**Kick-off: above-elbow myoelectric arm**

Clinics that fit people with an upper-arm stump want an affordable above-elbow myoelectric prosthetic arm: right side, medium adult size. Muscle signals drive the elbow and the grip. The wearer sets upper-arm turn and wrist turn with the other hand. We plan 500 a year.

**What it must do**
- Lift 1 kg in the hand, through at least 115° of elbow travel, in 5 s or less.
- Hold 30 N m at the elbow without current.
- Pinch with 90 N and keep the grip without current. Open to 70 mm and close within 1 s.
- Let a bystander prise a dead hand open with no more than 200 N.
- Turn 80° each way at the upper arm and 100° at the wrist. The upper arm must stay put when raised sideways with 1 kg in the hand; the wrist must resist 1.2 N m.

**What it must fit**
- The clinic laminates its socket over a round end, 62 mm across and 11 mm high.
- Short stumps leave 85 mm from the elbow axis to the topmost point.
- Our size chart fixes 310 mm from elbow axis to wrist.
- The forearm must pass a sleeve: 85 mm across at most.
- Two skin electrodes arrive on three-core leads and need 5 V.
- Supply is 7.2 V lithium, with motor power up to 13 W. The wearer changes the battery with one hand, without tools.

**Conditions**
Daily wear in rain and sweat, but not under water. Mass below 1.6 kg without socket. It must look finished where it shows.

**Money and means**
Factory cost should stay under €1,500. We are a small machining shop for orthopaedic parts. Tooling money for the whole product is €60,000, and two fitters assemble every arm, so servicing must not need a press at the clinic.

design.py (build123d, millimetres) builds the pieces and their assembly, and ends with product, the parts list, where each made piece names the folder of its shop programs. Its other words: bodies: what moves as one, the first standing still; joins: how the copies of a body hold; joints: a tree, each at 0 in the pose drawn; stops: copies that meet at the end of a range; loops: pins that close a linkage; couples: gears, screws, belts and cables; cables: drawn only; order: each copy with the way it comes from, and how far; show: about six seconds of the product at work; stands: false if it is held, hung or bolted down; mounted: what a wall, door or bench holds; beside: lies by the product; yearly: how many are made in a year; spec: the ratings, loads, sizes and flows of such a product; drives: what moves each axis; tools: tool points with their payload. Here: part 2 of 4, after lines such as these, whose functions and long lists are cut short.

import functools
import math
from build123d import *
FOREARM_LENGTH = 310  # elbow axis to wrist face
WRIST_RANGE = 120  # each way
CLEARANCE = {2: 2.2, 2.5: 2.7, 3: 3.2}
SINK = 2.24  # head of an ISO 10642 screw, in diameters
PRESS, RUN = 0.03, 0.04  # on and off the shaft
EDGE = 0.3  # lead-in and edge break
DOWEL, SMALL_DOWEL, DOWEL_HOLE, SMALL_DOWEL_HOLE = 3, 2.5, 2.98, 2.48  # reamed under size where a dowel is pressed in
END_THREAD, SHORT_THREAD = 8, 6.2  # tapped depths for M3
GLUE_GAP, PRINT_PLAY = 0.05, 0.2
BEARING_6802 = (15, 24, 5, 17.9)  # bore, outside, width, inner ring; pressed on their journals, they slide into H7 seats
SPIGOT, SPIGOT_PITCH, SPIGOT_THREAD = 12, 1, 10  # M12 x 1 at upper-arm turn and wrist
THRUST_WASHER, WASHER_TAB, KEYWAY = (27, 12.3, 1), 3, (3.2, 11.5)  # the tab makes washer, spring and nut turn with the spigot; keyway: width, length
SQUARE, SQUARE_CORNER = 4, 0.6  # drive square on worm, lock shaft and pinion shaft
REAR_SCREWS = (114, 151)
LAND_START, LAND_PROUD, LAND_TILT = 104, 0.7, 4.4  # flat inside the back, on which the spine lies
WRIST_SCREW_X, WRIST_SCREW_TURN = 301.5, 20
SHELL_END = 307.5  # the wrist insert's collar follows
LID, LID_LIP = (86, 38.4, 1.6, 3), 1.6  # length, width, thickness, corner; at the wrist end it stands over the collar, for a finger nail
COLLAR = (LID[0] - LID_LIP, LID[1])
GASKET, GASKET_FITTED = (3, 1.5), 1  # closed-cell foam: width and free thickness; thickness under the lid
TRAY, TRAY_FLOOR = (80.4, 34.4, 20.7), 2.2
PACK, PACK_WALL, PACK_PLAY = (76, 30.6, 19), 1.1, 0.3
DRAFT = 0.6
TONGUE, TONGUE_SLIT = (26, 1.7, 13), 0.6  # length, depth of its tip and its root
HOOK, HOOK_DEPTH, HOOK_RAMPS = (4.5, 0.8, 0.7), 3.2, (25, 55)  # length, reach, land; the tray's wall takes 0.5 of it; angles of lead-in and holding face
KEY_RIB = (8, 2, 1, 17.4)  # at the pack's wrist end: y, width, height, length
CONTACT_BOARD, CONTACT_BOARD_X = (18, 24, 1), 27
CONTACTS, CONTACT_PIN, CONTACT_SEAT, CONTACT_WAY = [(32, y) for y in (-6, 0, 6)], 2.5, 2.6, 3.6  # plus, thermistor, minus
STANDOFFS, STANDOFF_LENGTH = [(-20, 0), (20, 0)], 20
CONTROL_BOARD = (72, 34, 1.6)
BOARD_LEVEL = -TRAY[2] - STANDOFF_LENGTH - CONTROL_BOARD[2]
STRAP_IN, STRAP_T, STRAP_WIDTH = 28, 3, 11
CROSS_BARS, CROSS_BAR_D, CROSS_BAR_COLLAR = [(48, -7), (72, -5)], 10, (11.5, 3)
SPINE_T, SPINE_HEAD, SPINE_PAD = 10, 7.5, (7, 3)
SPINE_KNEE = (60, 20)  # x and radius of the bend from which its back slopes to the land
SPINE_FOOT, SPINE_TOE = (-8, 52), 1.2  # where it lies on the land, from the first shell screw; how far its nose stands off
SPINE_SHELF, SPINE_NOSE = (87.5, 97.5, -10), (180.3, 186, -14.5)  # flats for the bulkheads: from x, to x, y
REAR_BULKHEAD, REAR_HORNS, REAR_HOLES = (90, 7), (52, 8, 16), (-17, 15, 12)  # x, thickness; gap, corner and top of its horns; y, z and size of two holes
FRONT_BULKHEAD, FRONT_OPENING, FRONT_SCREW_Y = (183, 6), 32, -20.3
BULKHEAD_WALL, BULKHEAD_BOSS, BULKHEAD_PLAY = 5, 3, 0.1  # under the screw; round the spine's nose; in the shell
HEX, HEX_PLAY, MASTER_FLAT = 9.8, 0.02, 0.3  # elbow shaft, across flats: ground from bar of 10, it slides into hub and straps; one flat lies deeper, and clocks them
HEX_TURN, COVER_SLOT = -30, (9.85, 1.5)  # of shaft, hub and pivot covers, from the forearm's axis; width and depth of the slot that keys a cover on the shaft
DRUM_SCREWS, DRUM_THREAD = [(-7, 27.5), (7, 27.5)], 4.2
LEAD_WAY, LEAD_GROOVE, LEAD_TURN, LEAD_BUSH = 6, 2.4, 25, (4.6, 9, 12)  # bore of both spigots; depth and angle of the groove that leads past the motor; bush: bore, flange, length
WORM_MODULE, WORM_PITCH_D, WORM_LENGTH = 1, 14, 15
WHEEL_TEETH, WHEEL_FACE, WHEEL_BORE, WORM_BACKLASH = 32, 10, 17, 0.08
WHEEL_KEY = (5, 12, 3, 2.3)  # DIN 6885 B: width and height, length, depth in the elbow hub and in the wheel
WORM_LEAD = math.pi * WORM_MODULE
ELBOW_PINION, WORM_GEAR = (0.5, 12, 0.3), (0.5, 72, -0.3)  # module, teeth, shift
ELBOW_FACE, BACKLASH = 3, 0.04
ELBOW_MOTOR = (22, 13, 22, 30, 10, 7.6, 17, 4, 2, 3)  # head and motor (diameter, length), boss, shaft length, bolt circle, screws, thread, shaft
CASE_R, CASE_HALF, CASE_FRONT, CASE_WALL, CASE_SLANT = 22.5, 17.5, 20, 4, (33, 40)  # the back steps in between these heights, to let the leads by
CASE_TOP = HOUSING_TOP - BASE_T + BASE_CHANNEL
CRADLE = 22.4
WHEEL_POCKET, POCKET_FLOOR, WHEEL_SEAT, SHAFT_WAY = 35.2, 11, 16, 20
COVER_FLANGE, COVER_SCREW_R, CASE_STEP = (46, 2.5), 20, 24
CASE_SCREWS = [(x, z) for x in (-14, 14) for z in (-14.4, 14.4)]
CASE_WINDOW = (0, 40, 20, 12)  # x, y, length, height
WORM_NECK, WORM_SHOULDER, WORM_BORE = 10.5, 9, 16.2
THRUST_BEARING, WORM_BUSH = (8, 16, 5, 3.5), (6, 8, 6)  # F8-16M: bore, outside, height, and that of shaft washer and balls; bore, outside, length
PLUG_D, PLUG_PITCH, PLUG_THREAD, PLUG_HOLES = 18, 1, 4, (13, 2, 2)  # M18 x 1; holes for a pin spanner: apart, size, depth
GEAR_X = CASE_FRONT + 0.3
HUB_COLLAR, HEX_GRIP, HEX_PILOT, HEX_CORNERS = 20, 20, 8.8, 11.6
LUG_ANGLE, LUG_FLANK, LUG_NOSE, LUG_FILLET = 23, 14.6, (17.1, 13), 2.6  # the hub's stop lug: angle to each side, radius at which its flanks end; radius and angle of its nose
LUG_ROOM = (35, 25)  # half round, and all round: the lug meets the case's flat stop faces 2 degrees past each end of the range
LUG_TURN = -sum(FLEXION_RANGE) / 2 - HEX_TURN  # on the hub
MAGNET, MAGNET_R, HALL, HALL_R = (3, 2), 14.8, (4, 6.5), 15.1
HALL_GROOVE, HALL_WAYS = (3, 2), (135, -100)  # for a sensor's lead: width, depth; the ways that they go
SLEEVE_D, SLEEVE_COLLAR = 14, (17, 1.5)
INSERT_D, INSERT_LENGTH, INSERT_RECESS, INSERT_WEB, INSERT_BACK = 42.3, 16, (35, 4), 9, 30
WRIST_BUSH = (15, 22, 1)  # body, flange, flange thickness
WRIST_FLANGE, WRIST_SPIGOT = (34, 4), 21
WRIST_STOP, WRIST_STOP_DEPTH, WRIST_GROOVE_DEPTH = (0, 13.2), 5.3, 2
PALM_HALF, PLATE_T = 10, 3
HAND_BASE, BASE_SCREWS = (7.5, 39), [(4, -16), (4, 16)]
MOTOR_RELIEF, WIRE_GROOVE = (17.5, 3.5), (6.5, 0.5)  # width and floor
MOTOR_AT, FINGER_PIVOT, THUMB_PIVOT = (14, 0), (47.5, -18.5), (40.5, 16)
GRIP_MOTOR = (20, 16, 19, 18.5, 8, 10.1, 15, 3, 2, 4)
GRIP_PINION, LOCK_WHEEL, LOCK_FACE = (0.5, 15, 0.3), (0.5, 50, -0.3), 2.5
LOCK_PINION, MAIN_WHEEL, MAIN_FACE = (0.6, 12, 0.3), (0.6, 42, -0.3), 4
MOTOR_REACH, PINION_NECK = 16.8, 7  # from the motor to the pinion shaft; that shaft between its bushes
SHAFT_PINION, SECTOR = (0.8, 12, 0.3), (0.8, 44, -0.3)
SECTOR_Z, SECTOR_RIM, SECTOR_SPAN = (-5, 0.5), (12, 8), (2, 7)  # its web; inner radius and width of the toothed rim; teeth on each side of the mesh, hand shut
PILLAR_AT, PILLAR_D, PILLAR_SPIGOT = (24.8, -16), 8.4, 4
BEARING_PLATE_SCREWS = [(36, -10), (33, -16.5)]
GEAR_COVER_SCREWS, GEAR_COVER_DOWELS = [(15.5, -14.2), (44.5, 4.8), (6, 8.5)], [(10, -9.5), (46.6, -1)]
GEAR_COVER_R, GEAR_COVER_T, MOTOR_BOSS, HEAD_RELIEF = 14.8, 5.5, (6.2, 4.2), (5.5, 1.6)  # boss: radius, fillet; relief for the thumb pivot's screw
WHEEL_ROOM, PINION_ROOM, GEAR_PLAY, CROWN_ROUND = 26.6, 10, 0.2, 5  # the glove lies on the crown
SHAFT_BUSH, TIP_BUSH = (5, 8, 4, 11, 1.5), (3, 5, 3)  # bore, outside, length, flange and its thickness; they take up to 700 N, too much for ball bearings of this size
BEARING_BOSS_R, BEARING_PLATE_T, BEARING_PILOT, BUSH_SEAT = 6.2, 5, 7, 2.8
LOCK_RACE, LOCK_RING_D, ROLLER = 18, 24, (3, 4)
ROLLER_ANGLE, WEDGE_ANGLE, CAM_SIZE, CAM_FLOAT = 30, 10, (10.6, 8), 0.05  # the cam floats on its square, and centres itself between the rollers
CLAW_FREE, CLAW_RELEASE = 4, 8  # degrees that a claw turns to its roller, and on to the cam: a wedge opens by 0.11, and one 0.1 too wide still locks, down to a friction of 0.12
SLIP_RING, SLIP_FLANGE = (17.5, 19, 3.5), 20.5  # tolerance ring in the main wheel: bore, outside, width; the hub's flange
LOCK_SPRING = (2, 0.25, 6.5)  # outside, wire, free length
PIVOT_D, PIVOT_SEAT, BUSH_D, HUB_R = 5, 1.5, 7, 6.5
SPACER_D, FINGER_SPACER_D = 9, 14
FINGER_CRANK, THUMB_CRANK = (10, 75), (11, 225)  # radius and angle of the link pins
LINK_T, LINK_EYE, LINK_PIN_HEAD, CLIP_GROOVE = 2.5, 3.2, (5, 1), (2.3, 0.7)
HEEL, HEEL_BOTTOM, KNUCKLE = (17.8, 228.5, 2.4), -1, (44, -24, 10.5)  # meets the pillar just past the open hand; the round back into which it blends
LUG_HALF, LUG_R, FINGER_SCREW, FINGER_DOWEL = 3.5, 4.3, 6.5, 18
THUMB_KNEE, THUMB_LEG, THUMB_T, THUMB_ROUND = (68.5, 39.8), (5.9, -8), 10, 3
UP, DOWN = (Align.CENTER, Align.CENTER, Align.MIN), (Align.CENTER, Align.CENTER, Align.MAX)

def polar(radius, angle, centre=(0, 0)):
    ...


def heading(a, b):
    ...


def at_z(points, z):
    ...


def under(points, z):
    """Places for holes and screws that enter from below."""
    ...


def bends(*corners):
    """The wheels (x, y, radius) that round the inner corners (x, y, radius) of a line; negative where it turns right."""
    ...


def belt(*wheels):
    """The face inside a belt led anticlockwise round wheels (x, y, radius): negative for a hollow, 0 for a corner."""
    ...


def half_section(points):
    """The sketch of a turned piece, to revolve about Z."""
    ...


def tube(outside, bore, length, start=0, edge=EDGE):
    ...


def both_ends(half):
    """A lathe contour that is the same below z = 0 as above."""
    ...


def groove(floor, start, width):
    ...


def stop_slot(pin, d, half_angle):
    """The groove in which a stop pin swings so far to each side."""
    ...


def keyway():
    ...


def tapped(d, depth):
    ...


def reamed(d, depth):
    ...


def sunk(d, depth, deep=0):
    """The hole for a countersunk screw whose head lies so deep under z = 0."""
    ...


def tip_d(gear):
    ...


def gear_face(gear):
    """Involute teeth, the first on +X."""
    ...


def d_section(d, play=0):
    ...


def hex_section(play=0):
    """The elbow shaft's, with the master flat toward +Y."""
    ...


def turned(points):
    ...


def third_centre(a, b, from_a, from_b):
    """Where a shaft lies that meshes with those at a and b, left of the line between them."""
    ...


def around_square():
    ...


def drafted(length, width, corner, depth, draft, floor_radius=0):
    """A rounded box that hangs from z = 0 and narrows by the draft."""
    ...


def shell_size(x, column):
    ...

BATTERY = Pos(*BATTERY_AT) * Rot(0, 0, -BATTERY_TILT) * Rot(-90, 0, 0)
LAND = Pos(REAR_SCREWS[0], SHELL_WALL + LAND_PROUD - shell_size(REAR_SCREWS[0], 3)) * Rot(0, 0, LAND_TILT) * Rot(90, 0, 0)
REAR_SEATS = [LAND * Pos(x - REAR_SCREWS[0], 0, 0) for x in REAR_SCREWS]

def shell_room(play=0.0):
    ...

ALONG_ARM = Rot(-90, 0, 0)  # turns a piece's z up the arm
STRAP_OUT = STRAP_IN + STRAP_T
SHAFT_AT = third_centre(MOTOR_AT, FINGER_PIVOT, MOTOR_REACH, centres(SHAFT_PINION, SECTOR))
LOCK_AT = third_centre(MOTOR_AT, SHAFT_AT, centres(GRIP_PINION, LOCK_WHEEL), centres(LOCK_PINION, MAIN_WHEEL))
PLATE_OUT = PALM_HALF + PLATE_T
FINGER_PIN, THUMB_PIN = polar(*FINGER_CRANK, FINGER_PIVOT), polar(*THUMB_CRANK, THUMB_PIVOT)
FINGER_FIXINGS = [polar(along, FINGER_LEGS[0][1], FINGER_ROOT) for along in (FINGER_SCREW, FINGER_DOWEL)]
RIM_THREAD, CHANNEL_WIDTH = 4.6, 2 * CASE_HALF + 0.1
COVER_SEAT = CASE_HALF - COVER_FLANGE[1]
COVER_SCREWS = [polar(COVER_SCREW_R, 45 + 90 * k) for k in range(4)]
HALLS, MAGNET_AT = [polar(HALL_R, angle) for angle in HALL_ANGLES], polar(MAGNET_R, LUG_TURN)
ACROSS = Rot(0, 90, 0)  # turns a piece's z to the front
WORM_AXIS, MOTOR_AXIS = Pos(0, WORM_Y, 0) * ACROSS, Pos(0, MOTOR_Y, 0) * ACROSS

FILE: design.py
MOTOR_FACE = CASE_FRONT - CASE_WALL
ELBOW_MOTOR_SCREWS = [polar(ELBOW_MOTOR[6] / 2, 45 + 90 * k) for k in range(ELBOW_MOTOR[7])]
CASE_THREAD, TOP_THREAD, HALL_HOLE = 6.5, 8.2, HALL[0] + GLUE_GAP
LAND_TOP, WORM_SEAT = -WHEEL_FACE / 2 - EDGE, WORM_SHOULDER + THRUST_BEARING[2]
PLUG_TAPPED, PLUG_DRILLED = CASE_R - PLUG_THREAD - 1.5 * PLUG_PITCH, CASE_R - PLUG_THREAD - 3.1 * PLUG_PITCH
WORM_ROOM = [(0, -CASE_R), (PLUG_D, -CASE_R), (PLUG_D, -PLUG_TAPPED), (PLUG_D - PLUG_PITCH, -PLUG_TAPPED), (PLUG_D - PLUG_PITCH, -PLUG_DRILLED), (WORM_BORE, -PLUG_DRILLED), (WORM_BORE, WORM_SEAT),
             (WORM_BUSH[1], WORM_SEAT), (WORM_BUSH[1], CASE_FRONT - EDGE), (WORM_BUSH[1] + 2 * EDGE, CASE_FRONT), (0, CASE_FRONT)]


def case_outline():
    low, high = CASE_SLANT
    with BuildSketch() as outline:
        Circle(CASE_R)
        Polygon((-CASE_R, 0), (CASE_R, 0), (CASE_R, CASE_TOP), (-CASE_FRONT, CASE_TOP), (-CASE_FRONT, high), (-CASE_R, low), align=None)
        split(bisect_by=Plane.YZ.offset(CASE_FRONT), keep=Keep.BOTTOM)
        fillet([corner for corner in outline.vertices() if abs(corner.Y - high) < 0.01], 8)
    return outline.sketch


def lug_room():
    with BuildSketch() as room:
        Circle(LUG_ROOM[0] / 2)
        split(bisect_by=Plane.XZ)
        fillet([corner for corner in room.vertices() if abs(corner.Y) < 0.01], LUG_FILLET)
        Circle(LUG_ROOM[1] / 2)
    return room.sketch


def hall_grooves():
    with BuildSketch() as grooves:
        for place, way_out in zip(HALLS, HALL_WAYS):
            SlotCenterPoint(polar(CASE_R / 2, way_out, place), place, HALL_GROOVE[0])
    return grooves.sketch


def cradle_outline():
    with BuildSketch() as cradle:
        SlotCenterPoint((0, CRADLE / 2), (0, 0), CRADLE)
    return cradle.sketch


def make_elbow_case():
    with BuildPart() as case:
        extrude(case_outline(), CASE_HALF, both=True)
        with Locations((0, CASE_STEP, COVER_SEAT)):
            Box(3 * CASE_R, 3 * CASE_R, COVER_FLANGE[1], align=(Align.CENTER, Align.MAX, Align.MIN), mode=Mode.SUBTRACT)
        seat = BEARING_6802[1]
        revolve(half_section([(0, CASE_HALF), (WHEEL_POCKET + 2 * EDGE, CASE_HALF), (WHEEL_POCKET + 2 * EDGE, COVER_SEAT), (WHEEL_POCKET, COVER_SEAT - EDGE), (WHEEL_POCKET, LAND_TOP), (LUG_ROOM[1], LAND_TOP),
                              (LUG_ROOM[1], -POCKET_FLOOR), (seat, -POCKET_FLOOR, EDGE), (seat, -WHEEL_SEAT), (SHAFT_WAY, -WHEEL_SEAT), (SHAFT_WAY, -CASE_HALF), (0, -CASE_HALF)]), Axis.Z, mode=Mode.SUBTRACT)
        extrude(Pos(0, 0, -POCKET_FLOOR) * lug_room(), POCKET_FLOOR + LAND_TOP, dir=(0, 0, 1), mode=Mode.SUBTRACT)
        with Locations(WORM_AXIS):
            add(turned(WORM_ROOM), mode=Mode.SUBTRACT)
        extrude(MOTOR_AXIS * Pos(0, 0, MOTOR_FACE) * cradle_outline(), 2 * CASE_R, dir=(-1, 0, 0), mode=Mode.SUBTRACT)
        with Locations(MOTOR_AXIS * Pos(0, 0, CASE_FRONT)):
            Hole(ELBOW_MOTOR[4] / 2, CASE_WALL)
            with Locations(*ELBOW_MOTOR_SCREWS):
                add(sunk(ELBOW_MOTOR[8], CASE_WALL), mode=Mode.SUBTRACT)
        with BuildSketch():
            with Locations(CASE_WINDOW[:2]):
                SlotOverall(*CASE_WINDOW[2:])
        extrude(amount=CASE_HALF, both=True, mode=Mode.SUBTRACT)
        with Locations(*at_z(COVER_SCREWS, COVER_SEAT)):
            add(tapped(2.5, CASE_THREAD), mode=Mode.SUBTRACT)
        with Locations(*[Pos(x, CASE_TOP, z) * ALONG_ARM for x, z in CASE_SCREWS]):
            add(tapped(2.5, TOP_THREAD), mode=Mode.SUBTRACT)
        with Locations(*at_z(DRUM_SCREWS, CASE_HALF), *under(DRUM_SCREWS, -CASE_HALF)):
            add(tapped(2, DRUM_THREAD), mode=Mode.SUBTRACT)
        with Locations(*at_z(HALLS, -CASE_HALF)):
            Cylinder(HALL_HOLE / 2, CASE_HALF - POCKET_FLOOR, align=UP, mode=Mode.SUBTRACT)
        extrude(Pos(0, 0, -CASE_HALF) * hall_grooves(), HALL_GROOVE[1], dir=(0, 0, 1), mode=Mode.SUBTRACT)
    return case.part


CASE_COVER = [(BEARING_6802[1], POCKET_FLOOR, EDGE), (WHEEL_POCKET - RUN, POCKET_FLOOR, EDGE), (WHEEL_POCKET - RUN, COVER_SEAT), (COVER_FLANGE[0], COVER_SEAT, EDGE),
              (COVER_FLANGE[0], CASE_HALF, EDGE), (SHAFT_WAY, CASE_HALF, EDGE), (SHAFT_WAY, WHEEL_SEAT), (BEARING_6802[1], WHEEL_SEAT)]


def make_case_cover():
    with BuildPart() as cover:
        revolve(half_section(CASE_COVER), Axis.Z)
        with Locations(*at_z(COVER_SCREWS, CASE_HALF)):
            add(sunk(2.5, COVER_FLANGE[1]), mode=Mode.SUBTRACT)
    return cover.part


HUB_JOURNAL, HUB_SEAT, HUB_NECK = BEARING_6802[0] + 0.01, WHEEL_BORE + PRESS, WHEEL_BORE - 0.2  # m5 and r6
HUB_SHOULDER, HUB_END = WHEEL_SEAT - BEARING_6802[2], WHEEL_SEAT - 0.1
LUG_FACE, HUB_FACE = EDGE - POCKET_FLOOR, -WHEEL_FACE / 2
KEY_FLOOR, KEY_CORNER = WHEEL_BORE / 2 - WHEEL_KEY[2], 1.6
KEY_SEAT = Pos(0, KEY_FLOOR, HUB_FACE + WHEEL_KEY[1] / 2) * ALONG_ARM
ELBOW_HUB = [(HUB_JOURNAL, -HUB_END, EDGE), (HUB_JOURNAL, -HUB_SHOULDER), (HUB_NECK, -HUB_SHOULDER), (HUB_NECK, LUG_FACE), (2 * LUG_NOSE[0], LUG_FACE), (2 * LUG_NOSE[0], HUB_FACE),
             (HUB_SEAT, HUB_FACE), (HUB_SEAT, -HUB_FACE), (HUB_NECK, -HUB_FACE + EDGE), (HUB_NECK, HUB_SHOULDER), (HUB_JOURNAL, HUB_SHOULDER), (HUB_JOURNAL, HUB_END, EDGE),
             (HEX_CORNERS, HUB_END), (HEX_CORNERS, HEX_GRIP / 2), (HEX_PILOT, HEX_GRIP / 2), (HEX_PILOT, -HEX_GRIP / 2), (HEX_CORNERS, -HEX_GRIP / 2), (HEX_CORNERS, -HUB_END)]


def lug_outline():
    reach, nose = LUG_NOSE
    right, left = ([polar(LUG_FLANK, LUG_TURN + side * LUG_ANGLE), polar(reach, LUG_TURN + side * nose)] for side in (-1, 1))
    with BuildSketch() as lug:
        Circle(HUB_COLLAR / 2)
        Polygon((0, 0), *right, polar(reach + 2, LUG_TURN), *reversed(left), align=None)
        fillet([corner for corner in lug.vertices() if corner.Y < -1 and math.hypot(corner.X, corner.Y) < HUB_COLLAR / 2 + 0.1], LUG_FILLET)
    return lug.sketch


def key_pocket():
    return KEY_SEAT * RectangleRounded(WHEEL_KEY[0], WHEEL_KEY[1] + 2 * KEY_CORNER, KEY_CORNER, mode=Mode.PRIVATE)


def make_elbow_hub():
    """Turns with the forearm; carries the keyed worm wheel, the stop lug and its magnet."""
    pocket = key_pocket()
    with BuildPart() as hub:
        revolve(half_section(ELBOW_HUB), Axis.Z)
        with BuildSketch(Plane.XY.offset(LUG_FACE)):
            Circle(WHEEL_POCKET)
            add(lug_outline(), mode=Mode.SUBTRACT)
        extrude(amount=HUB_FACE - LUG_FACE, mode=Mode.SUBTRACT)
        extrude(pocket, HUB_COLLAR, dir=(0, 1, 0), mode=Mode.SUBTRACT)
        extrude(hex_section(), WHEEL_SEAT, both=True, mode=Mode.SUBTRACT)
        with Locations(*under([MAGNET_AT], LUG_FACE)):
            Hole((MAGNET[0] + GLUE_GAP) / 2, MAGNET[1])
    return hub.part


WORM_TIP, WORM_ROOT = WORM_PITCH_D + 2 * WORM_MODULE, WORM_PITCH_D - 2.5 * WORM_MODULE
WORM_GAP = WORM_LEAD / 2 + WORM_BACKLASH - (WORM_PITCH_D - WORM_ROOT) * math.tan(math.radians(20))  # width of the thread's floor
WORM_CLIP, WORM_CLIP_GROOVE = GEAR_X + ELBOW_FACE + 0.05, (3.2, 0.7)  # DIN 6799 3.2
WASHER_SEAT, JOURNAL, GEAR_SEAT = THRUST_BEARING[0] - RUN / 2, WORM_BUSH[0] - RUN / 2, 5  # f7
WORM_STEP, WORM_TAIL, WORM_END = WORM_SEAT - EDGE, 0.2 - WORM_SEAT - WORM_BUSH[2], WORM_CLIP + 1.6
WORM = [(0, WORM_TAIL), (JOURNAL, WORM_TAIL, EDGE),
        *both_ends([(WORM_TIP, WORM_LENGTH / 2, 1), (WORM_NECK, WORM_LENGTH / 2), (WORM_NECK, WORM_SHOULDER), (WASHER_SEAT, WORM_SHOULDER), (WASHER_SEAT, WORM_STEP, EDGE), (JOURNAL, WORM_STEP)]),
        (JOURNAL, GEAR_X, 0.2), (GEAR_SEAT, GEAR_X), (GEAR_SEAT, WORM_END, EDGE), (0, WORM_END)]


def make_worm():
    """One right-hand start."""
    mouth = WORM_GAP + (WORM_TIP + 0.4 - WORM_ROOT) * math.tan(math.radians(20))
    with BuildPart() as turn:
        with BuildLine() as line:
            Helix(WORM_LEAD, WORM_LEAD, WORM_PITCH_D / 2)
        sweep(half_section([(WORM_ROOT, -WORM_GAP / 2), (WORM_TIP + 0.4, -mouth / 2), (WORM_TIP + 0.4, mouth / 2), (WORM_ROOT, WORM_GAP / 2)]), line.wire(), is_frenet=True)
    with BuildPart() as worm:
        revolve(half_section(WORM), Axis.Z)
        for k in range(-3, 3):
            add(Pos(0, 0, k * WORM_LEAD) * turn.part, mode=Mode.SUBTRACT)
        revolve(groove(WORM_CLIP_GROOVE[0], WORM_CLIP, WORM_CLIP_GROOVE[1]), Axis.Z, mode=Mode.SUBTRACT)
        extrude(Pos(0, 0, GEAR_X) * around_square(), WORM_END - GEAR_X, dir=(0, 0, 1), mode=Mode.SUBTRACT)
    return worm.part


def spur_gear(gear, face, bore):
    with BuildPart() as wheel:
        extrude(gear_face(gear), face)
        extrude(bore, face, dir=(0, 0, 1), mode=Mode.SUBTRACT)
    return wheel.part


def make_worm_gear():
    return spur_gear(WORM_GEAR, ELBOW_FACE, Face.make_rect(SQUARE, SQUARE))


def make_elbow_pinion():
    return spur_gear(ELBOW_PINION, ELBOW_FACE, d_section(ELBOW_MOTOR[9], GLUE_GAP))


PLUG_NECK = CASE_R - PLUG_THREAD
WORM_PLUG = [(WORM_BUSH[1], WORM_SEAT, EDGE), (WORM_BORE - RUN, WORM_SEAT, EDGE), (WORM_BORE - RUN, PLUG_NECK), (PLUG_D - RUN, PLUG_NECK, 0.5), (PLUG_D - RUN, CASE_R, 0.5), (WORM_BUSH[1], CASE_R)]
SPANNER_HOLES = [polar(PLUG_HOLES[0] / 2, angle) for angle in (0, 180)]


def make_worm_plug():
    """Centred by its pilot; it carries the worm's rear bush, takes its thrust, and is screwed in until the end play is gone."""
    with BuildPart() as plug:
        revolve(half_section(WORM_PLUG), Axis.Z)
        with Locations(*at_z(SPANNER_HOLES, CASE_R)):
            Hole(PLUG_HOLES[1] / 2, PLUG_HOLES[2])
    return plug.part


SHAFT_SHORT, SHAFT_CHAMFER = 0.2, 0.6  # of the far cover, so that its screw draws covers, straps, sleeves, bearings and hub together
SHAFT_END = STRAP_OUT + COVER_SLOT[1] - SHAFT_SHORT / 2


def make_elbow_shaft():
    """The near pivot cover is screwed tight on it as its head; with the far screw out, it is pulled by hand."""
    with BuildPart() as shaft:
        extrude(hex_section(HEX_PLAY), SHAFT_END, both=True)
        revolve(half_section(both_ends([(HEX_CORNERS, SHAFT_END, SHAFT_CHAMFER), (0, SHAFT_END)])), Axis.Z, mode=Mode.INTERSECT)
        with Locations((0, 0, SHAFT_END), *under([(0, 0)], -SHAFT_END)):
            add(tapped(3, END_THREAD), mode=Mode.SUBTRACT)
    return shaft.part


SLEEVE_LENGTH = STRAP_IN - WHEEL_SEAT
SLEEVE = [(HEX_CORNERS, 0, EDGE), (SLEEVE_COLLAR[0], 0, 0.2), SLEEVE_COLLAR, (SLEEVE_D, SLEEVE_COLLAR[1]), (SLEEVE_D, SLEEVE_LENGTH, 0.2), (HEX_CORNERS, SLEEVE_LENGTH, EDGE)]


def make_spacer_sleeve():
    return turned(SLEEVE)


# ================================================================ forearm frame and battery
BAR_SEAT, COLLAR_END = CROSS_BAR_D - RUN, SPINE_T / 2 + CROSS_BAR_COLLAR[1]
CROSS_BAR = [(0, -STRAP_IN), (BAR_SEAT, -STRAP_IN, EDGE), (BAR_SEAT, SPINE_T / 2), (CROSS_BAR_COLLAR[0], SPINE_T / 2), (CROSS_BAR_COLLAR[0], COLLAR_END), (BAR_SEAT, COLLAR_END), (BAR_SEAT, STRAP_IN, EDGE), (0, STRAP_IN)]
BOARD = BATTERY * Pos(0, 0, BOARD_LEVEL)
STANDOFF_SEATS = [BOARD * Pos(x, y) for x, y in STANDOFFS]
BULKHEAD_SEATS = [Pos(REAR_BULKHEAD[0] + REAR_BULKHEAD[1] / 2, SPINE_SHELF[2]) * ALONG_ARM, Pos(SPINE_NOSE[1], FRONT_SCREW_Y) * ACROSS]


def make_cross_bar():
    with BuildPart() as bar:
        revolve(half_section(CROSS_BAR), Axis.Z)
        with Locations((0, 0, STRAP_IN), *under([(0, 0)], -STRAP_IN)):
            add(tapped(3, END_THREAD), mode=Mode.SUBTRACT)
    return bar.part


def spine_outline():
    def plan(frame, x, z, radius=0):
        return *tuple((frame * Pos(x, 0, z)).position)[:2], radius

    (near, _), (far, _) = STANDOFFS
    half, high = SPINE_PAD[0] / 2, SPINE_PAD[1]
    (x0, y0), (x1, y1) = CROSS_BARS
    (shelf_start, shelf_end, shelf), (nose_start, end, nose) = SPINE_SHELF, SPINE_NOSE
    toe = (end, LAND.position.Y + (end - REAR_SCREWS[0]) * math.tan(math.radians(LAND_TILT)) + SPINE_TOE, 0)
    foot = [(x0, y0 - SPINE_HEAD, 0), (SPINE_KNEE[0], y1 - SPINE_HEAD, SPINE_KNEE[1]), plan(LAND, SPINE_FOOT[0], 0, 8), plan(LAND, SPINE_FOOT[1], 0)]
    pads = [wheel for x in (far, near) for wheel in (plan(BOARD, x + half + high, -0.01, -high), plan(BOARD, x + half, 0), plan(BOARD, x - half, 0), plan(BOARD, x - half - high, -0.01, -high))]
    front, rear = (plan(BOARD, side * (CONTROL_BOARD[0] / 2 + 2), -0.01, -high) for side in (1, -1))
    neck = [(shelf_end, shelf, 0), (shelf_start, shelf, 5), (x1 + 6, y1 + 5, 0)]
    return belt((x0, y0, SPINE_HEAD), *bends(*foot), foot[-1], toe, (end, nose, 0), (nose_start, nose, 0), front, *pads, rear, neck[0], *bends(*neck), (x1, y1, SPINE_HEAD))


def make_spine():
    with BuildPart() as spine:
        extrude(spine_outline(), SPINE_T / 2, both=True)
        with Locations(*CROSS_BARS):
            Hole(CROSS_BAR_D / 2)
        with Locations(*REAR_SEATS, *STANDOFF_SEATS, *BULKHEAD_SEATS):
            add(tapped(3, SHORT_THREAD), mode=Mode.SUBTRACT)
    return spine.part


# The shell's tapered bore seats on two bulkheads 93 apart: 75 N at the hand bears on them with 245 N, and the wrist's 2 N m is 65 N of shear on the two shell screws
HANGING = (Align.MAX, Align.CENTER)


def make_rear_bulkhead():
    """Open at the front, to pass the edging and the leads."""
    (x, thickness), (gap, corner, top), (y, z, d) = REAR_BULKHEAD, REAR_HORNS, REAR_HOLES
    with BuildPart() as bulkhead:
        with BuildSketch(Plane.YZ.offset(x)):
            with Locations((top, 0)):
                Rectangle(2 * gap, 2 * gap, align=HANGING)
            with Locations((SPINE_SHELF[2] + BULKHEAD_WALL + gap / 2, 0)):
                RectangleRounded(gap, gap, corner, mode=Mode.SUBTRACT)
            with Locations((SPINE_SHELF[2], 0)):
                Rectangle(gap, SPINE_T + 2 * PRINT_PLAY, align=HANGING, mode=Mode.SUBTRACT)
            with Locations((y, -z), (y, z)):
                Circle(d / 2, mode=Mode.SUBTRACT)
        extrude(amount=thickness)
        add(shell_room(BULKHEAD_PLAY), mode=Mode.INTERSECT)
        with Locations(BULKHEAD_SEATS[0]):
            Hole(CLEARANCE[3] / 2 + 0.1, 2 * BULKHEAD_WALL)
    return bulkhead.part


def make_front_bulkhead():
    (x, thickness), (_, end, nose), pocket = FRONT_BULKHEAD, SPINE_NOSE, SPINE_T + 2 * PRINT_PLAY
    with BuildPart() as bulkhead:
        with BuildSketch(Plane.YZ.offset(x)):
            Circle(FRONT_OPENING)
            Circle(FRONT_OPENING / 2, mode=Mode.SUBTRACT)
        extrude(amount=thickness)
        with BuildSketch(Plane.YZ.offset(x)):
            with Locations((nose + BULKHEAD_BOSS, 0)):
                RectangleRounded(FRONT_OPENING, pocket + 2 * BULKHEAD_BOSS, BULKHEAD_BOSS, align=HANGING)
        extrude(amount=end + BULKHEAD_WALL - x)
        with BuildSketch(Plane.YZ.offset(x)):
            with Locations((nose + PRINT_PLAY, 0)):
                Rectangle(FRONT_OPENING, pocket, align=HANGING)
        extrude(amount=end - x, mode=Mode.SUBTRACT)
        add(shell_room(BULKHEAD_PLAY), mode=Mode.INTERSECT)
        with Locations(BULKHEAD_SEATS[1]):
            Hole(CLEARANCE[3] / 2 + 0.1, 2 * BULKHEAD_WALL)
    return bulkhead.part


def make_control_board():
    length, width, thickness = CONTROL_BOARD
    with BuildPart() as board:
        with BuildSketch():
            RectangleRounded(length, width, 2)
            with Locations(*STANDOFFS):
                Circle(CLEARANCE[3] / 2, mode=Mode.SUBTRACT)
        extrude(amount=thickness)
    return board.part


def make_contact_board():
    length, width, thickness = CONTACT_BOARD
    with BuildPart() as board:
        with BuildSketch():
            RectangleRounded(length, width, 2)
        extrude(amount=thickness)
    return board.part


HOOKS = [side * (TONGUE[0] - HOOK[0]) / 2 for side in (-1, 1)]
TRAY_ROOM = [size + 2 * PACK_PLAY for size in PACK[:2]]


def hooks(play=0):
    """On both sides of the pack; with play, the pockets that take them."""
    side, reach = PACK[1] / 2 - HOOK_DEPTH * math.tan(math.radians(DRAFT)), HOOK[1] + play
    going_in, holding = (reach / math.tan(math.radians(angle)) for angle in HOOK_RAMPS)
    crest, heel = -HOOK_DEPTH - holding, -HOOK_DEPTH - holding - HOOK[2] - play
    with BuildPart() as pairs:
        with BuildSketch(*[Plane.YZ.offset(x) for x in HOOKS]):
            Polygon((0, -HOOK_DEPTH), (0, heel - going_in), (side - 0.1, heel - going_in), (side + reach, heel), (side + reach, crest), (side, -HOOK_DEPTH), align=None)
            mirror(about=Plane.YZ)
        extrude(amount=HOOK[0] / 2 + 2 * play, both=True)
    return pairs.part


def make_battery_tray():
    """A closed cup: pockets and keyway are blind, and the contact pins are sealed in with epoxy."""
    with BuildPart() as tray:
        add(drafted(*TRAY[:2], 2.4, TRAY[2], DRAFT, 1.5))
        add(drafted(*TRAY_ROOM, 1.9, TRAY[2] - TRAY_FLOOR, DRAFT, 0.8), mode=Mode.SUBTRACT)
        with Locations((0, 0, GASKET_FITTED)):
            add(hooks(PACK_PLAY), mode=Mode.SUBTRACT)
        with Locations((PACK[0] / 2, KEY_RIB[0])):
            Box(2 * (KEY_RIB[2] + PRINT_PLAY), KEY_RIB[1] + 2 * PACK_PLAY, KEY_RIB[3], align=DOWN, mode=Mode.SUBTRACT)
        with Locations(*at_z(STANDOFFS, TRAY_FLOOR - TRAY[2])):
            add(sunk(3, TRAY_FLOOR), mode=Mode.SUBTRACT)
        with Locations(*CONTACTS):
            Hole(CONTACT_SEAT / 2)
    return tray.part


def gasket_outline():
    with BuildSketch() as frame:
        RectangleRounded(*COLLAR, LID[3])
        RectangleRounded(*(size - 2 * GASKET[0] for size in COLLAR), 1, mode=Mode.SUBTRACT)
    return frame.sketch


def make_battery_gasket():
    """Stuck on the collar and on the tray's rim, it shuts the slot between them, with the pack out too; the lid squeezes it by a third."""
    with BuildPart() as gasket:
        extrude(gasket_outline(), GASKET[1])
    return gasket.part


def make_battery_case():
    """Ramped hooks on two tongues hold with 54 N against the 13 of gasket and contact pins; 20 N under the lid's lip free it. The rib lets it in one way round only."""
    length, tip, root = TONGUE
    with BuildPart() as case:
        add(drafted(*PACK[:2], 2.3, PACK[2], DRAFT, 1.5))
        add(hooks())
        with Locations((PACK[0] / 2, KEY_RIB[0])):
            Box(2 * KEY_RIB[2], KEY_RIB[1], KEY_RIB[3], align=DOWN)
        add(drafted(PACK[0] - 2 * PACK_WALL, PACK[1] - 2 * PACK_WALL, 1.2, PACK[2] - PACK_WALL, DRAFT, 0.5), mode=Mode.SUBTRACT)
        with BuildSketch(Plane.XZ):
            Rectangle(length + 2 * TONGUE_SLIT, root, align=(Align.CENTER, Align.MAX))
            with Locations((0, -tip)):
                Rectangle(length, root, align=(Align.CENTER, Align.MAX), mode=Mode.SUBTRACT)
        extrude(amount=PACK[1], both=True, mode=Mode.SUBTRACT)
        with Locations(*CONTACTS):
            Hole(CONTACT_WAY / 2)
    return case.part


# ================================================================ wrist
WEB_FRONT = -INSERT_RECESS[1]
WEB_BACK = WEB_FRONT - INSERT_WEB
COLLAR_D, COLLAR_BACK = 2 * shell_size(FOREARM_LENGTH, 1), SHELL_END - FOREARM_LENGTH + 0.1
INSERT = [(INSERT_BACK, -INSERT_LENGTH, EDGE), (INSERT_D, -INSERT_LENGTH, 0.8), (INSERT_D, COLLAR_BACK), (COLLAR_D, COLLAR_BACK, EDGE), (COLLAR_D, 0, 0.6), (INSERT_RECESS[0], 0, EDGE),
          (INSERT_RECESS[0], WEB_FRONT), (WRIST_BUSH[0], WEB_FRONT, EDGE), (WRIST_BUSH[0], WEB_BACK), (INSERT_BACK, WEB_BACK)]
INSERT_HOLES = [Rot(0, 0, WRIST_SCREW_TURN + 90 * k) * Pos(INSERT_D / 2, 0, WRIST_SCREW_X - FOREARM_LENGTH) * ACROSS for k in range(4)]

def make_wrist_insert():
    with BuildPart() as insert:
        revolve(half_section(INSERT), Axis.Z)
        extrude(Pos(0, 0, WEB_FRONT) * stop_slot(WRIST_STOP, DOWEL, WRIST_RANGE), WRIST_GROOVE_DEPTH, dir=(0, 0, -1), mode=Mode.SUBTRACT)
        with Locations(*INSERT_HOLES):
            add(tapped(3, RIM_THREAD), mode=Mode.SUBTRACT)
    return insert.part


BUSH_BORE = SPIGOT + 0.1
WRIST_BUSHING = [(BUSH_BORE, 0.3 - INSERT_WEB), (WRIST_BUSH[0] + 2 * PRESS, 0.3 - INSERT_WEB, EDGE), (WRIST_BUSH[0] + 2 * PRESS, 0), (WRIST_BUSH[1], 0), (WRIST_BUSH[1], WRIST_BUSH[2]), (BUSH_BORE, WRIST_BUSH[2], EDGE)]


def make_wrist_bush():
    return turned(WRIST_BUSHING)


SPIGOT_END, BASE_BLANK = -WRIST_FLANGE[1] - WRIST_SPIGOT, 44
HAND_SPIGOT = [(LEAD_WAY, SPIGOT_END, 0.5), (SPIGOT, SPIGOT_END, 0.6), (SPIGOT, -WRIST_FLANGE[1]), (WRIST_FLANGE[0], -WRIST_FLANGE[1], EDGE), (WRIST_FLANGE[0], EDGE),
               (BASE_BLANK, EDGE), (BASE_BLANK, HAND_BASE[0]), (LEAD_WAY, HAND_BASE[0])]
BLOCK_HOLES = [Pos(side * PALM_HALF, y, x) * Rot(0, side * 90, 0) for x, y in BASE_SCREWS for side in (-1, 1)]


def make_hand_base():
    with BuildPart() as base:
        revolve(half_section(HAND_SPIGOT), Axis.Z)
        with BuildSketch():
            Circle(BASE_BLANK)
            Rectangle(2 * PALM_HALF, HAND_BASE[1], mode=Mode.SUBTRACT)
        extrude(amount=HAND_BASE[0], mode=Mode.SUBTRACT)
        for width, floor in (MOTOR_RELIEF, WIRE_GROOVE):
            with Locations((0, 0, floor)):
                Box(BASE_BLANK, width, HAND_BASE[0], align=UP, mode=Mode.SUBTRACT)
        with Locations(*BLOCK_HOLES):
            add(tapped(3, SHORT_THREAD), mode=Mode.SUBTRACT)
        with Locations(*under([WRIST_STOP], -WRIST_FLANGE[1])):
            add(reamed(DOWEL_HOLE, WRIST_STOP_DEPTH), mode=Mode.SUBTRACT)
        extrude(Pos(0, 0, SPIGOT_END) * keyway(), KEYWAY[1], dir=(0, 0, 1), mode=Mode.SUBTRACT)
    return base.part


# ================================================================ grip drive (heights as in the hand)
GRIP_BORE, BUSH_TOP = SHAFT_BUSH[0], SHAFT_BUSH[4] - PALM_HALF
BUSH_BOTTOM, SHAFT_SHOULDER = BUSH_TOP - SHAFT_BUSH[2], BUSH_TOP + 0.1
GRIP_JOURNAL, TIP_JOURNAL, WHEEL_HUB = GRIP_BORE - RUN, TIP_BUSH[0] - RUN, BUSH_BOTTOM - 0.1
NEAR_BEARING = PALM_HALF - BEARING_PLATE_T
NEAR_SHOULDER = NEAR_BEARING - SHAFT_BUSH[4] - 0.1
PINION_END = NEAR_SHOULDER + SHAFT_BUSH[2] - 0.1
WHEEL_TOP = -PLATE_OUT - 0.3
WHEEL_BOTTOM = WHEEL_TOP - MAIN_FACE
LOCK_WHEEL_TOP = WHEEL_BOTTOM - GEAR_PLAY
LOCK_WHEEL_BOTTOM = LOCK_WHEEL_TOP - LOCK_FACE
LOCK_TOP, RING_WIDTH = LOCK_WHEEL_BOTTOM - GEAR_PLAY, ROLLER[1] + 0.1
LOCK_FLOOR = LOCK_TOP - RING_WIDTH
CLAW_ROOT, CLAW_END = LOCK_TOP + 0.1, LOCK_FLOOR + EDGE
CROWN, GEAR_COVER_HEADS = LOCK_FLOOR - TIP_BUSH[2], -PLATE_OUT - GEAR_COVER_T
ROLLER_R = (LOCK_RACE - ROLLER[0]) / 2
ROLLERS = [polar(ROLLER_R, half + side * ROLLER_ANGLE) for half in (0, 180) for side in (-1, 1)]
SPRING_X, SPRING_FITTED = ROLLERS[1][0], 2 * ROLLERS[1][1] - ROLLER[0]
CLAW_R, CAM_REACH = LOCK_RACE / 2 - 0.2, ROLLER_R * math.cos(math.radians(WEDGE_ANGLE)) - ROLLER[0] / 2
CLAW_ANGLE = ROLLER_ANGLE + math.degrees(math.asin(ROLLER[0] / 2 / ROLLER_R)) + CLAW_FREE


def make_grip_pinion():
    return spur_gear(GRIP_PINION, LOCK_FACE, d_section(GRIP_MOTOR[9], GLUE_GAP))


SLIP_TOP = WHEEL_BOTTOM + SLIP_RING[2]
SLIP_HUB = [(SQUARE, WHEEL_BOTTOM), (SLIP_RING[0], WHEEL_BOTTOM, 0.2), (SLIP_RING[0], SLIP_TOP), (SLIP_FLANGE - RUN, SLIP_TOP), (SLIP_FLANGE - RUN, WHEEL_TOP), (PINION_NECK, WHEEL_TOP), (PINION_NECK, WHEEL_HUB), (SQUARE, WHEEL_HUB)]


def make_slip_hub():
    """A tolerance ring holds the main wheel on it with 4.5 N m, so 135 N at the tips prise the hand open without current; the motor gives 3.3 in a squeeze, and is stopped at 2.2 on the open hand's stop."""
    with BuildPart() as hub:
        revolve(half_section(SLIP_HUB), Axis.Z)
        with BuildSketch():
            RectangleRounded(SQUARE, SQUARE, SQUARE_CORNER)
        extrude(amount=WHEEL_BOTTOM, mode=Mode.SUBTRACT)
    return hub.part


def main_wheel_blank(tip):
    return [(SLIP_RING[1], WHEEL_BOTTOM), (tip, WHEEL_BOTTOM), (tip, WHEEL_TOP), (SLIP_FLANGE, WHEEL_TOP), (SLIP_FLANGE, SLIP_TOP), (SLIP_RING[1], SLIP_TOP, 0.2)]


def make_main_wheel():
    with BuildPart() as wheel:
        extrude(Pos(0, 0, WHEEL_BOTTOM) * gear_face(MAIN_WHEEL), MAIN_FACE)
        revolve(half_section(main_wheel_blank(WHEEL_ROOM)), Axis.Z, mode=Mode.INTERSECT)
    return wheel.part


def lock_wheel_blank(tip):
    return [(GRIP_BORE, CLAW_END), (2 * CLAW_R, CLAW_END), (2 * CLAW_R, LOCK_WHEEL_BOTTOM), (tip, LOCK_WHEEL_BOTTOM), (tip, LOCK_WHEEL_TOP), (GRIP_BORE, LOCK_WHEEL_TOP)]


def between_claws():
    """What is milled from the wheel's boss, to leave two claws; their inner faces come to lie flat on the cam."""
    flat, swing = CAM_SIZE[1] / 2, CLAW_FREE + CLAW_RELEASE
    (x, y), (out_x, out_y) = polar(flat / math.sin(math.radians(CLAW_ANGLE - swing)), CLAW_ANGLE), polar(CLAW_R + 2, CLAW_ANGLE)
    half = [(-out_x - 3, -out_y), (-out_x, -out_y), (-x, -y), (0, -flat / math.cos(math.radians(swing))), (x, -y), (out_x, -out_y), (out_x + 3, -out_y)]
    return Face(Wire.make_polygon(half + [(-a, -b) for a, b in half]))


def make_lock_wheel():
    """Idles on the lock shaft; its claws first free the rollers and then drive the cam."""
    with BuildPart() as wheel:
        revolve(half_section(lock_wheel_blank(2 * CLAW_R + 2)), Axis.Z)
        extrude(Pos(0, 0, LOCK_WHEEL_BOTTOM) * gear_face(LOCK_WHEEL), LOCK_FACE)
        Hole(GRIP_BORE / 2, -LOCK_FLOOR)
        extrude(Pos(0, 0, CLAW_ROOT) * between_claws(), ROLLER[1], dir=(0, 0, -1), mode=Mode.SUBTRACT)
    return wheel.part


LOCK_PINION_Z, LOCK_COLLAR, LOCK_ENDS = (WHEEL_BOTTOM - 0.1, WHEEL_TOP + 0.1), 6, (CROWN + 0.2, BUSH_TOP - 0.2)
LOCK_BOTTOM = LOCK_FLOOR + 0.1


def lock_shaft_blank(tip):
    return [(0, LOCK_ENDS[0]), (TIP_JOURNAL, LOCK_ENDS[0], EDGE), (TIP_JOURNAL, LOCK_BOTTOM), (GRIP_JOURNAL, LOCK_BOTTOM), (GRIP_JOURNAL, LOCK_PINION_Z[0]), (tip, LOCK_PINION_Z[0]),
            (tip, LOCK_PINION_Z[1]), (LOCK_COLLAR, LOCK_PINION_Z[1]), (LOCK_COLLAR, WHEEL_HUB), (GRIP_JOURNAL, WHEEL_HUB), (GRIP_JOURNAL, LOCK_ENDS[1], EDGE), (0, LOCK_ENDS[1])]


def make_lock_shaft():
    with BuildPart() as shaft:
        revolve(half_section(lock_shaft_blank(LOCK_COLLAR)), Axis.Z)
        extrude(Pos(0, 0, LOCK_PINION_Z[0]) * gear_face(LOCK_PINION), LOCK_PINION_Z[1] - LOCK_PINION_Z[0])
        extrude(Pos(0, 0, LOCK_TOP) * around_square(), ROLLER[1], dir=(0, 0, -1), mode=Mode.SUBTRACT)
    return shaft.part


CAM_SQUARE = SQUARE + 2 * CAM_FLOAT


def cam_outline(stock=0):
    slope, reach = math.radians(ROLLER_ANGLE - WEDGE_ANGLE), CAM_REACH + stock
    x, y = CAM_SIZE[0] / 2, CAM_SIZE[1] / 2
    end, side = (reach - x * math.cos(slope)) / math.sin(slope), (reach - y * math.sin(slope)) / math.cos(slope)
    half = [(side, -y), (x, -end), (x, end), (side, y)]
    return Face(Wire.make_polygon(half + [(-a, -b) for a, b in half]))


def make_lock_cam():
    """Wedges two rollers against the ring whichever way the fingers push back."""
    with BuildPart() as cam:
        with BuildSketch():
            add(cam_outline())
            RectangleRounded(CAM_SQUARE, CAM_SQUARE, SQUARE_CORNER, mode=Mode.SUBTRACT)
        extrude(amount=ROLLER[1])
    return cam.part


LOCK_RING = tube(LOCK_RING_D + PRESS, LOCK_RACE, RING_WIDTH)


def make_lock_ring():
    """Pressed and bonded into the gear cover, whose seat is bored in line with the lock shaft's bush; it never turns."""
    return turned(LOCK_RING)


def make_lock_spring():
    return turned(tube(LOCK_SPRING[0], LOCK_SPRING[0] - 2 * LOCK_SPRING[1], SPRING_FITTED, edge=0.02))


def gear_cover_outline():
    screws, dowels = [(*place, 3.8) for place in GEAR_COVER_SCREWS], [(*place, 2.8) for place in GEAR_COVER_DOWELS]
    return belt(dowels[0], screws[0], (*SHAFT_AT, GEAR_COVER_R), dowels[1], screws[1], (*LOCK_AT, GEAR_COVER_R), screws[2])


def boss_outline():
    """What stands out of the gear cover, over the lock and the motor's pinion."""
    radius, hollow = MOTOR_BOSS
    left, right = third_centre(MOTOR_AT, LOCK_AT, radius + hollow + 0.01, GEAR_COVER_R + hollow + 0.01), third_centre(LOCK_AT, MOTOR_AT, GEAR_COVER_R + hollow + 0.01, radius + hollow + 0.01)
    return belt((*MOTOR_AT, radius), (*right, -hollow), (*LOCK_AT, GEAR_COVER_R), (*left, -hollow))


LOCK_BORE = [(0, LOCK_TOP), (LOCK_RING_D + 2 * EDGE, LOCK_TOP), (LOCK_RING_D, LOCK_TOP - EDGE), (LOCK_RING_D, LOCK_FLOOR), (TIP_BUSH[1], LOCK_FLOOR), (TIP_BUSH[1], CROWN), (0, CROWN)]


def make_gear_cover():
    with BuildPart() as cover:
        extrude(Pos(0, 0, CROWN) * boss_outline(), -PLATE_OUT - CROWN, dir=(0, 0, 1))
        fillet(cover.edges().group_by(Axis.Z)[0], CROWN_ROUND)
        extrude(Pos(0, 0, -PLATE_OUT) * gear_cover_outline(), GEAR_COVER_T, dir=(0, 0, -1))
        for place, d, floor in ((SHAFT_AT, WHEEL_ROOM, LOCK_WHEEL_TOP), (LOCK_AT, WHEEL_ROOM, LOCK_TOP), (MOTOR_AT, PINION_ROOM, LOCK_TOP), (THUMB_PIVOT, HEAD_RELIEF[0], -PLATE_OUT - HEAD_RELIEF[1])):
            with Locations(place):
                Hole(d / 2, -floor)
        with Locations(LOCK_AT):
            add(turned(LOCK_BORE), mode=Mode.SUBTRACT)
        with Locations((*MOTOR_AT, LOCK_TOP)):
            add(reamed(*TIP_BUSH[1:]), mode=Mode.SUBTRACT)
        with Locations(*under(GEAR_COVER_SCREWS, GEAR_COVER_HEADS)):
            add(sunk(2.5, GEAR_COVER_T), mode=Mode.SUBTRACT)
        with Locations(*at_z(GEAR_COVER_DOWELS, -PLATE_OUT)):
            Hole(SMALL_DOWEL / 2)
    return cover.part


PINION_Z = (SECTOR_Z[0] - 0.2, SECTOR_Z[0] + SECTOR_RIM[1] + 0.2)


def pinion_shaft_blank(tip):
    return [(0, WHEEL_BOTTOM), (GRIP_JOURNAL, WHEEL_BOTTOM, EDGE), (GRIP_JOURNAL, SHAFT_SHOULDER), (PINION_NECK, SHAFT_SHOULDER), (PINION_NECK, PINION_Z[0]), (tip, PINION_Z[0]),
            (tip, PINION_Z[1]), (PINION_NECK, PINION_Z[1]), (PINION_NECK, NEAR_SHOULDER), (GRIP_JOURNAL, NEAR_SHOULDER), (GRIP_JOURNAL, PINION_END, EDGE), (0, PINION_END)]


def make_pinion_shaft():
    with BuildPart() as shaft:
        revolve(half_section(pinion_shaft_blank(PINION_NECK + 0.5)), Axis.Z)
        extrude(Pos(0, 0, PINION_Z[0]) * gear_face(SHAFT_PINION), PINION_Z[1] - PINION_Z[0])
        extrude(Pos(0, 0, WHEEL_HUB) * around_square(), WHEEL_HUB - WHEEL_BOTTOM, dir=(0, 0, -1), mode=Mode.SUBTRACT)
    return shaft.part


SHAFT_BUSH_OUTSIDE = SHAFT_BUSH[1] + 0.02  # r6
SHAFT_BUSHING = [(GRIP_BORE, BUSH_BOTTOM, 0.2), (SHAFT_BUSH_OUTSIDE, BUSH_BOTTOM, EDGE), (SHAFT_BUSH_OUTSIDE, -PALM_HALF), (SHAFT_BUSH[3], -PALM_HALF), (SHAFT_BUSH[3], BUSH_TOP), (GRIP_BORE, BUSH_TOP, 0.2)]


def make_shaft_bush():
    return turned(SHAFT_BUSHING)


def bearing_plate_outline():
    return belt((*SHAFT_AT, BEARING_BOSS_R), *[(*place, 2.4) for place in reversed(BEARING_PLATE_SCREWS)])


PILOT_TOP = BEARING_PLATE_T + PIVOT_SEAT - 0.2


def make_bearing_plate():
    """Its pilot takes the bush's load into the near palm plate; the screws only clamp."""
    with BuildPart() as plate:
        extrude(bearing_plate_outline(), BEARING_PLATE_T, dir=(0, 0, 1))
        with Locations(SHAFT_AT):
            Cylinder((BEARING_PILOT - RUN) / 2, PILOT_TOP, align=UP)
        with Locations(*under([SHAFT_AT], 0)):
            Hole(SHAFT_BUSH[1] / 2, BUSH_SEAT)
        with Locations(*BEARING_PLATE_SCREWS):
            Hole(2 / 2)
    return plate.part


MESH = heading(FINGER_PIVOT, SHAFT_AT)
SECTOR_PIN = polar(FINGER_CRANK[0], FINGER_CRANK[1] - MESH)
SECTOR_T = SECTOR_Z[1] - SECTOR_Z[0]


def sector_outline():
    """Before the teeth are cut; +X points at the pinion when the hand is shut."""
    tip, pitch = tip_d(SECTOR) / 2, 360 / SECTOR[1]
    first, last = -(SECTOR_SPAN[0] + 0.3) * pitch, (SECTOR_SPAN[1] + 0.3) * pitch
    with BuildSketch() as blank:
        add(belt((0, 0, HUB_R), (*polar(9.2, FINGER_CRANK[1] - MESH - 37), -2.6), (*SECTOR_PIN, LINK_EYE), (*polar(tip - 3.5, first - 17), -2.6),
                 (*polar(tip, first), 0), (*polar(2 * tip, first), 0), (*polar(2 * tip, last - 20), 0), (*polar(tip, last), 0)))
        Circle(tip, mode=Mode.INTERSECT)
    return blank.sketch


def sector_web():
    """Where the sector is thin, and the carrier lies on it."""
    with BuildSketch() as web:
        Circle(SECTOR_RIM[0])
        Polygon((0, 0), *[polar(2 * tip_d(SECTOR), angle) for angle in (SECTOR_SPAN[1] * 360 / SECTOR[1] + 8, 180, -SECTOR_SPAN[0] * 360 / SECTOR[1] - 12)], align=None)
    return web.sketch


def make_finger_sector():
    """Case-hardened; at 90 N its flanks bear 1550 MPa."""
    with BuildPart() as sector:
        with BuildSketch():
            add(sector_outline())
            add(gear_face(SECTOR), mode=Mode.INTERSECT)
        extrude(amount=SECTOR_RIM[1])
        extrude(Pos(0, 0, SECTOR_T) * sector_web(), SECTOR_RIM[1], dir=(0, 0, 1), mode=Mode.SUBTRACT)
        for place, d in (((0, 0), BUSH_D), (SECTOR_PIN, DOWEL)):
            with Locations(place):
                Hole(d / 2)
    return sector.part


HEEL_AT = polar(*HEEL[:2], FINGER_PIVOT)


def carrier_outline():
    return belt((*HEEL_AT, HEEL[2]), KNUCKLE, (*FINGER_FIXINGS[1], LUG_R), (56.6, -8.2, -3), (*FINGER_PIN, LINK_EYE), (*FINGER_PIVOT, HUB_R + 0.5))


def carrier_lugs():
    return belt(*[(*place, LUG_R) for place in FINGER_FIXINGS])


def make_finger_carrier():
    with BuildPart() as carrier:
        extrude(Pos(0, 0, LUG_HALF) * carrier_outline(), LUG_HALF - SECTOR_Z[1], dir=(0, 0, -1))
        extrude(carrier_lugs(), LUG_HALF, both=True)
        with Locations((*HEEL_AT, HEEL_BOTTOM)):
            Cylinder(HEEL[2], LUG_HALF - HEEL_BOTTOM, align=UP)
        for place, d in ((FINGER_PIVOT, BUSH_D), (FINGER_PIN, DOWEL), (FINGER_FIXINGS[0], CLEARANCE[3]), (FINGER_FIXINGS[1], DOWEL_HOLE)):
            with Locations(place):
                Hole(d / 2)
    return carrier.part


LINK_LENGTH = math.dist(FINGER_PIN, THUMB_PIN)
LINK_TOP = SECTOR_Z[0] - 0.1
CLIP_TOP = LINK_TOP - LINK_T - 0.1


def link_outline():
    return belt((0, 0, LINK_EYE), (LINK_LENGTH, 0, LINK_EYE))


def make_thumb_link():
    with BuildPart() as link:
        extrude(link_outline(), LINK_T, dir=(0, 0, 1))
        with Locations((0, 0), (LINK_LENGTH, 0)):
            Hole(DOWEL / 2)
    return link.part


LINK_PIN = [(0, CLIP_TOP - 1.6), (DOWEL - RUN, CLIP_TOP - 1.6, 0.2), (DOWEL - RUN, LUG_HALF), (LINK_PIN_HEAD[0], LUG_HALF), (LINK_PIN_HEAD[0], LUG_HALF + LINK_PIN_HEAD[1], EDGE), (0, LUG_HALF + LINK_PIN_HEAD[1])]


def make_link_pin():
    with BuildPart() as pin:
        revolve(half_section(LINK_PIN), Axis.Z)
        revolve(groove(CLIP_GROOVE[0], CLIP_TOP - CLIP_GROOVE[1], CLIP_GROOVE[1]), Axis.Z, mode=Mode.SUBTRACT)
    return pin.part


PIVOT_END, PIVOT_THREAD = PALM_HALF + PIVOT_SEAT, 5.5
PIVOT_PIN = [(0, -PIVOT_END), (PIVOT_D - RUN, -PIVOT_END, EDGE), (PIVOT_D - RUN, PIVOT_END, EDGE), (0, PIVOT_END)]


def make_pivot_pin():
    with BuildPart() as pin:
        revolve(half_section(PIVOT_PIN), Axis.Z)
        with Locations((0, 0, PIVOT_END), *under([(0, 0)], -PIVOT_END)):
            add(tapped(2.5, PIVOT_THREAD), mode=Mode.SUBTRACT)
    return pin.part


BUSH_LENGTH, SPACER_BORE = LUG_HALF - SECTOR_Z[0], PIVOT_D + 0.1
BUSH_OUTSIDE = BUSH_D + 0.02  # r6
PIVOT_BUSH = tube(BUSH_OUTSIDE, PIVOT_D, BUSH_LENGTH, edge=0.2)
PIVOT_SPACER = tube(SPACER_D, SPACER_BORE, PALM_HALF - THUMB_T / 2 - 0.1)
FINGER_SPACER = tube(FINGER_SPACER_D, SPACER_BORE, PALM_HALF - LUG_HALF - 0.1)


def make_pivot_bush():
    return turned(PIVOT_BUSH)


def make_pivot_spacer():
    return turned(PIVOT_SPACER)


def make_finger_spacer():
    return turned(FINGER_SPACER)


PILLAR = [(0, -PALM_HALF), (PILLAR_D, -PALM_HALF, EDGE), (PILLAR_D, PALM_HALF, EDGE), (PILLAR_SPIGOT - RUN, PALM_HALF), (PILLAR_SPIGOT - RUN, PIVOT_END - 0.2, EDGE), (0, PIVOT_END - 0.2)]


def make_stop_pillar():
    with BuildPart() as pillar:
        revolve(half_section(PILLAR), Axis.Z)
        with Locations(*under([(0, 0)], -PALM_HALF)):
            add(tapped(2.5, CASE_THREAD), mode=Mode.SUBTRACT)
    return pillar.part


# ================================================================ bought parts
KEY = {2: 1.3, 2.5: 1.5, 3: 2}
MOTOR_THREAD, MOTOR_TAG, BUTTON_TAG, STANDOFF_STUD, CONTACT_TAIL, PLUG_TOP = 5, 2, 2.5, 6, 5.8, 9.8


def key_socket(across, depth, top):
    with BuildPart() as socket:
        with BuildSketch(Plane.XY.offset(top)):
            RegularPolygon(across / 2, 6, major_radius=False)
        extrude(amount=-depth)
    return socket.part


def make_sunk_screw(d, length):
    with BuildPart() as screw:
        revolve(half_section([(0, -length), (d, -length, 0.1 * d), (d, (d - SINK * d) / 2), (SINK * d, 0), (0, 0)]), Axis.Z)
        add(key_socket(KEY[d], 0.44 * d, 0), mode=Mode.SUBTRACT)
    return screw.part


def make_button_screw(d, length):
    head, high = {2: (4, 1.6), 2.5: (4.7, 1.4), 3: (5.7, 1.65)}[d]
    with BuildPart() as screw:
        with BuildSketch(Plane.XZ):
            with BuildLine():
                side = Polyline((0.4 * d, high), (0, high), (0, -length), (0.4 * d, -length), (d / 2, 0.1 * d - length), (d / 2, 0), (head / 2, 0), (head / 2, 0.25))
                RadiusArc(side @ 0, side @ 1, 0.6 * head)
            make_face()
        revolve(axis=Axis.Z)
        add(key_socket(KEY[d], 0.6 * high, high), mode=Mode.SUBTRACT)
    return screw.part


def make_dowel(d, length):
    return turned([(0, 0), (d, 0, 0.1 * d), (d, length, 0.1 * d), (0, length)])


def make_inner_ring(bearing):
    bore, _, width, ring = bearing
    return turned(tube(ring, bore, width, edge=0.1))


def make_outer_ring(bearing):
    _, outside, width, ring = bearing
    return turned(tube(outside, ring + 0.4, width, edge=0.15))


def make_thrust_ring(housing):
    """The housing washer, or the shaft washer."""
    bore, outside, high, balls = THRUST_BEARING
    return turned(tube(outside, bore + 0.2, high - balls - RUN, balls + RUN, 0.15) if housing else tube(outside - 0.2, bore, balls, edge=0.15))


def make_worm_bush():
    bore, outside, length = WORM_BUSH
    return turned(tube(outside + 0.02, bore, length, edge=0.2))


def make_wheel_key():
    width, length, *_ = WHEEL_KEY
    with BuildPart() as key:
        Box(length, width, width, align=UP)
        chamfer(key.edges(), EDGE)
    return key.part
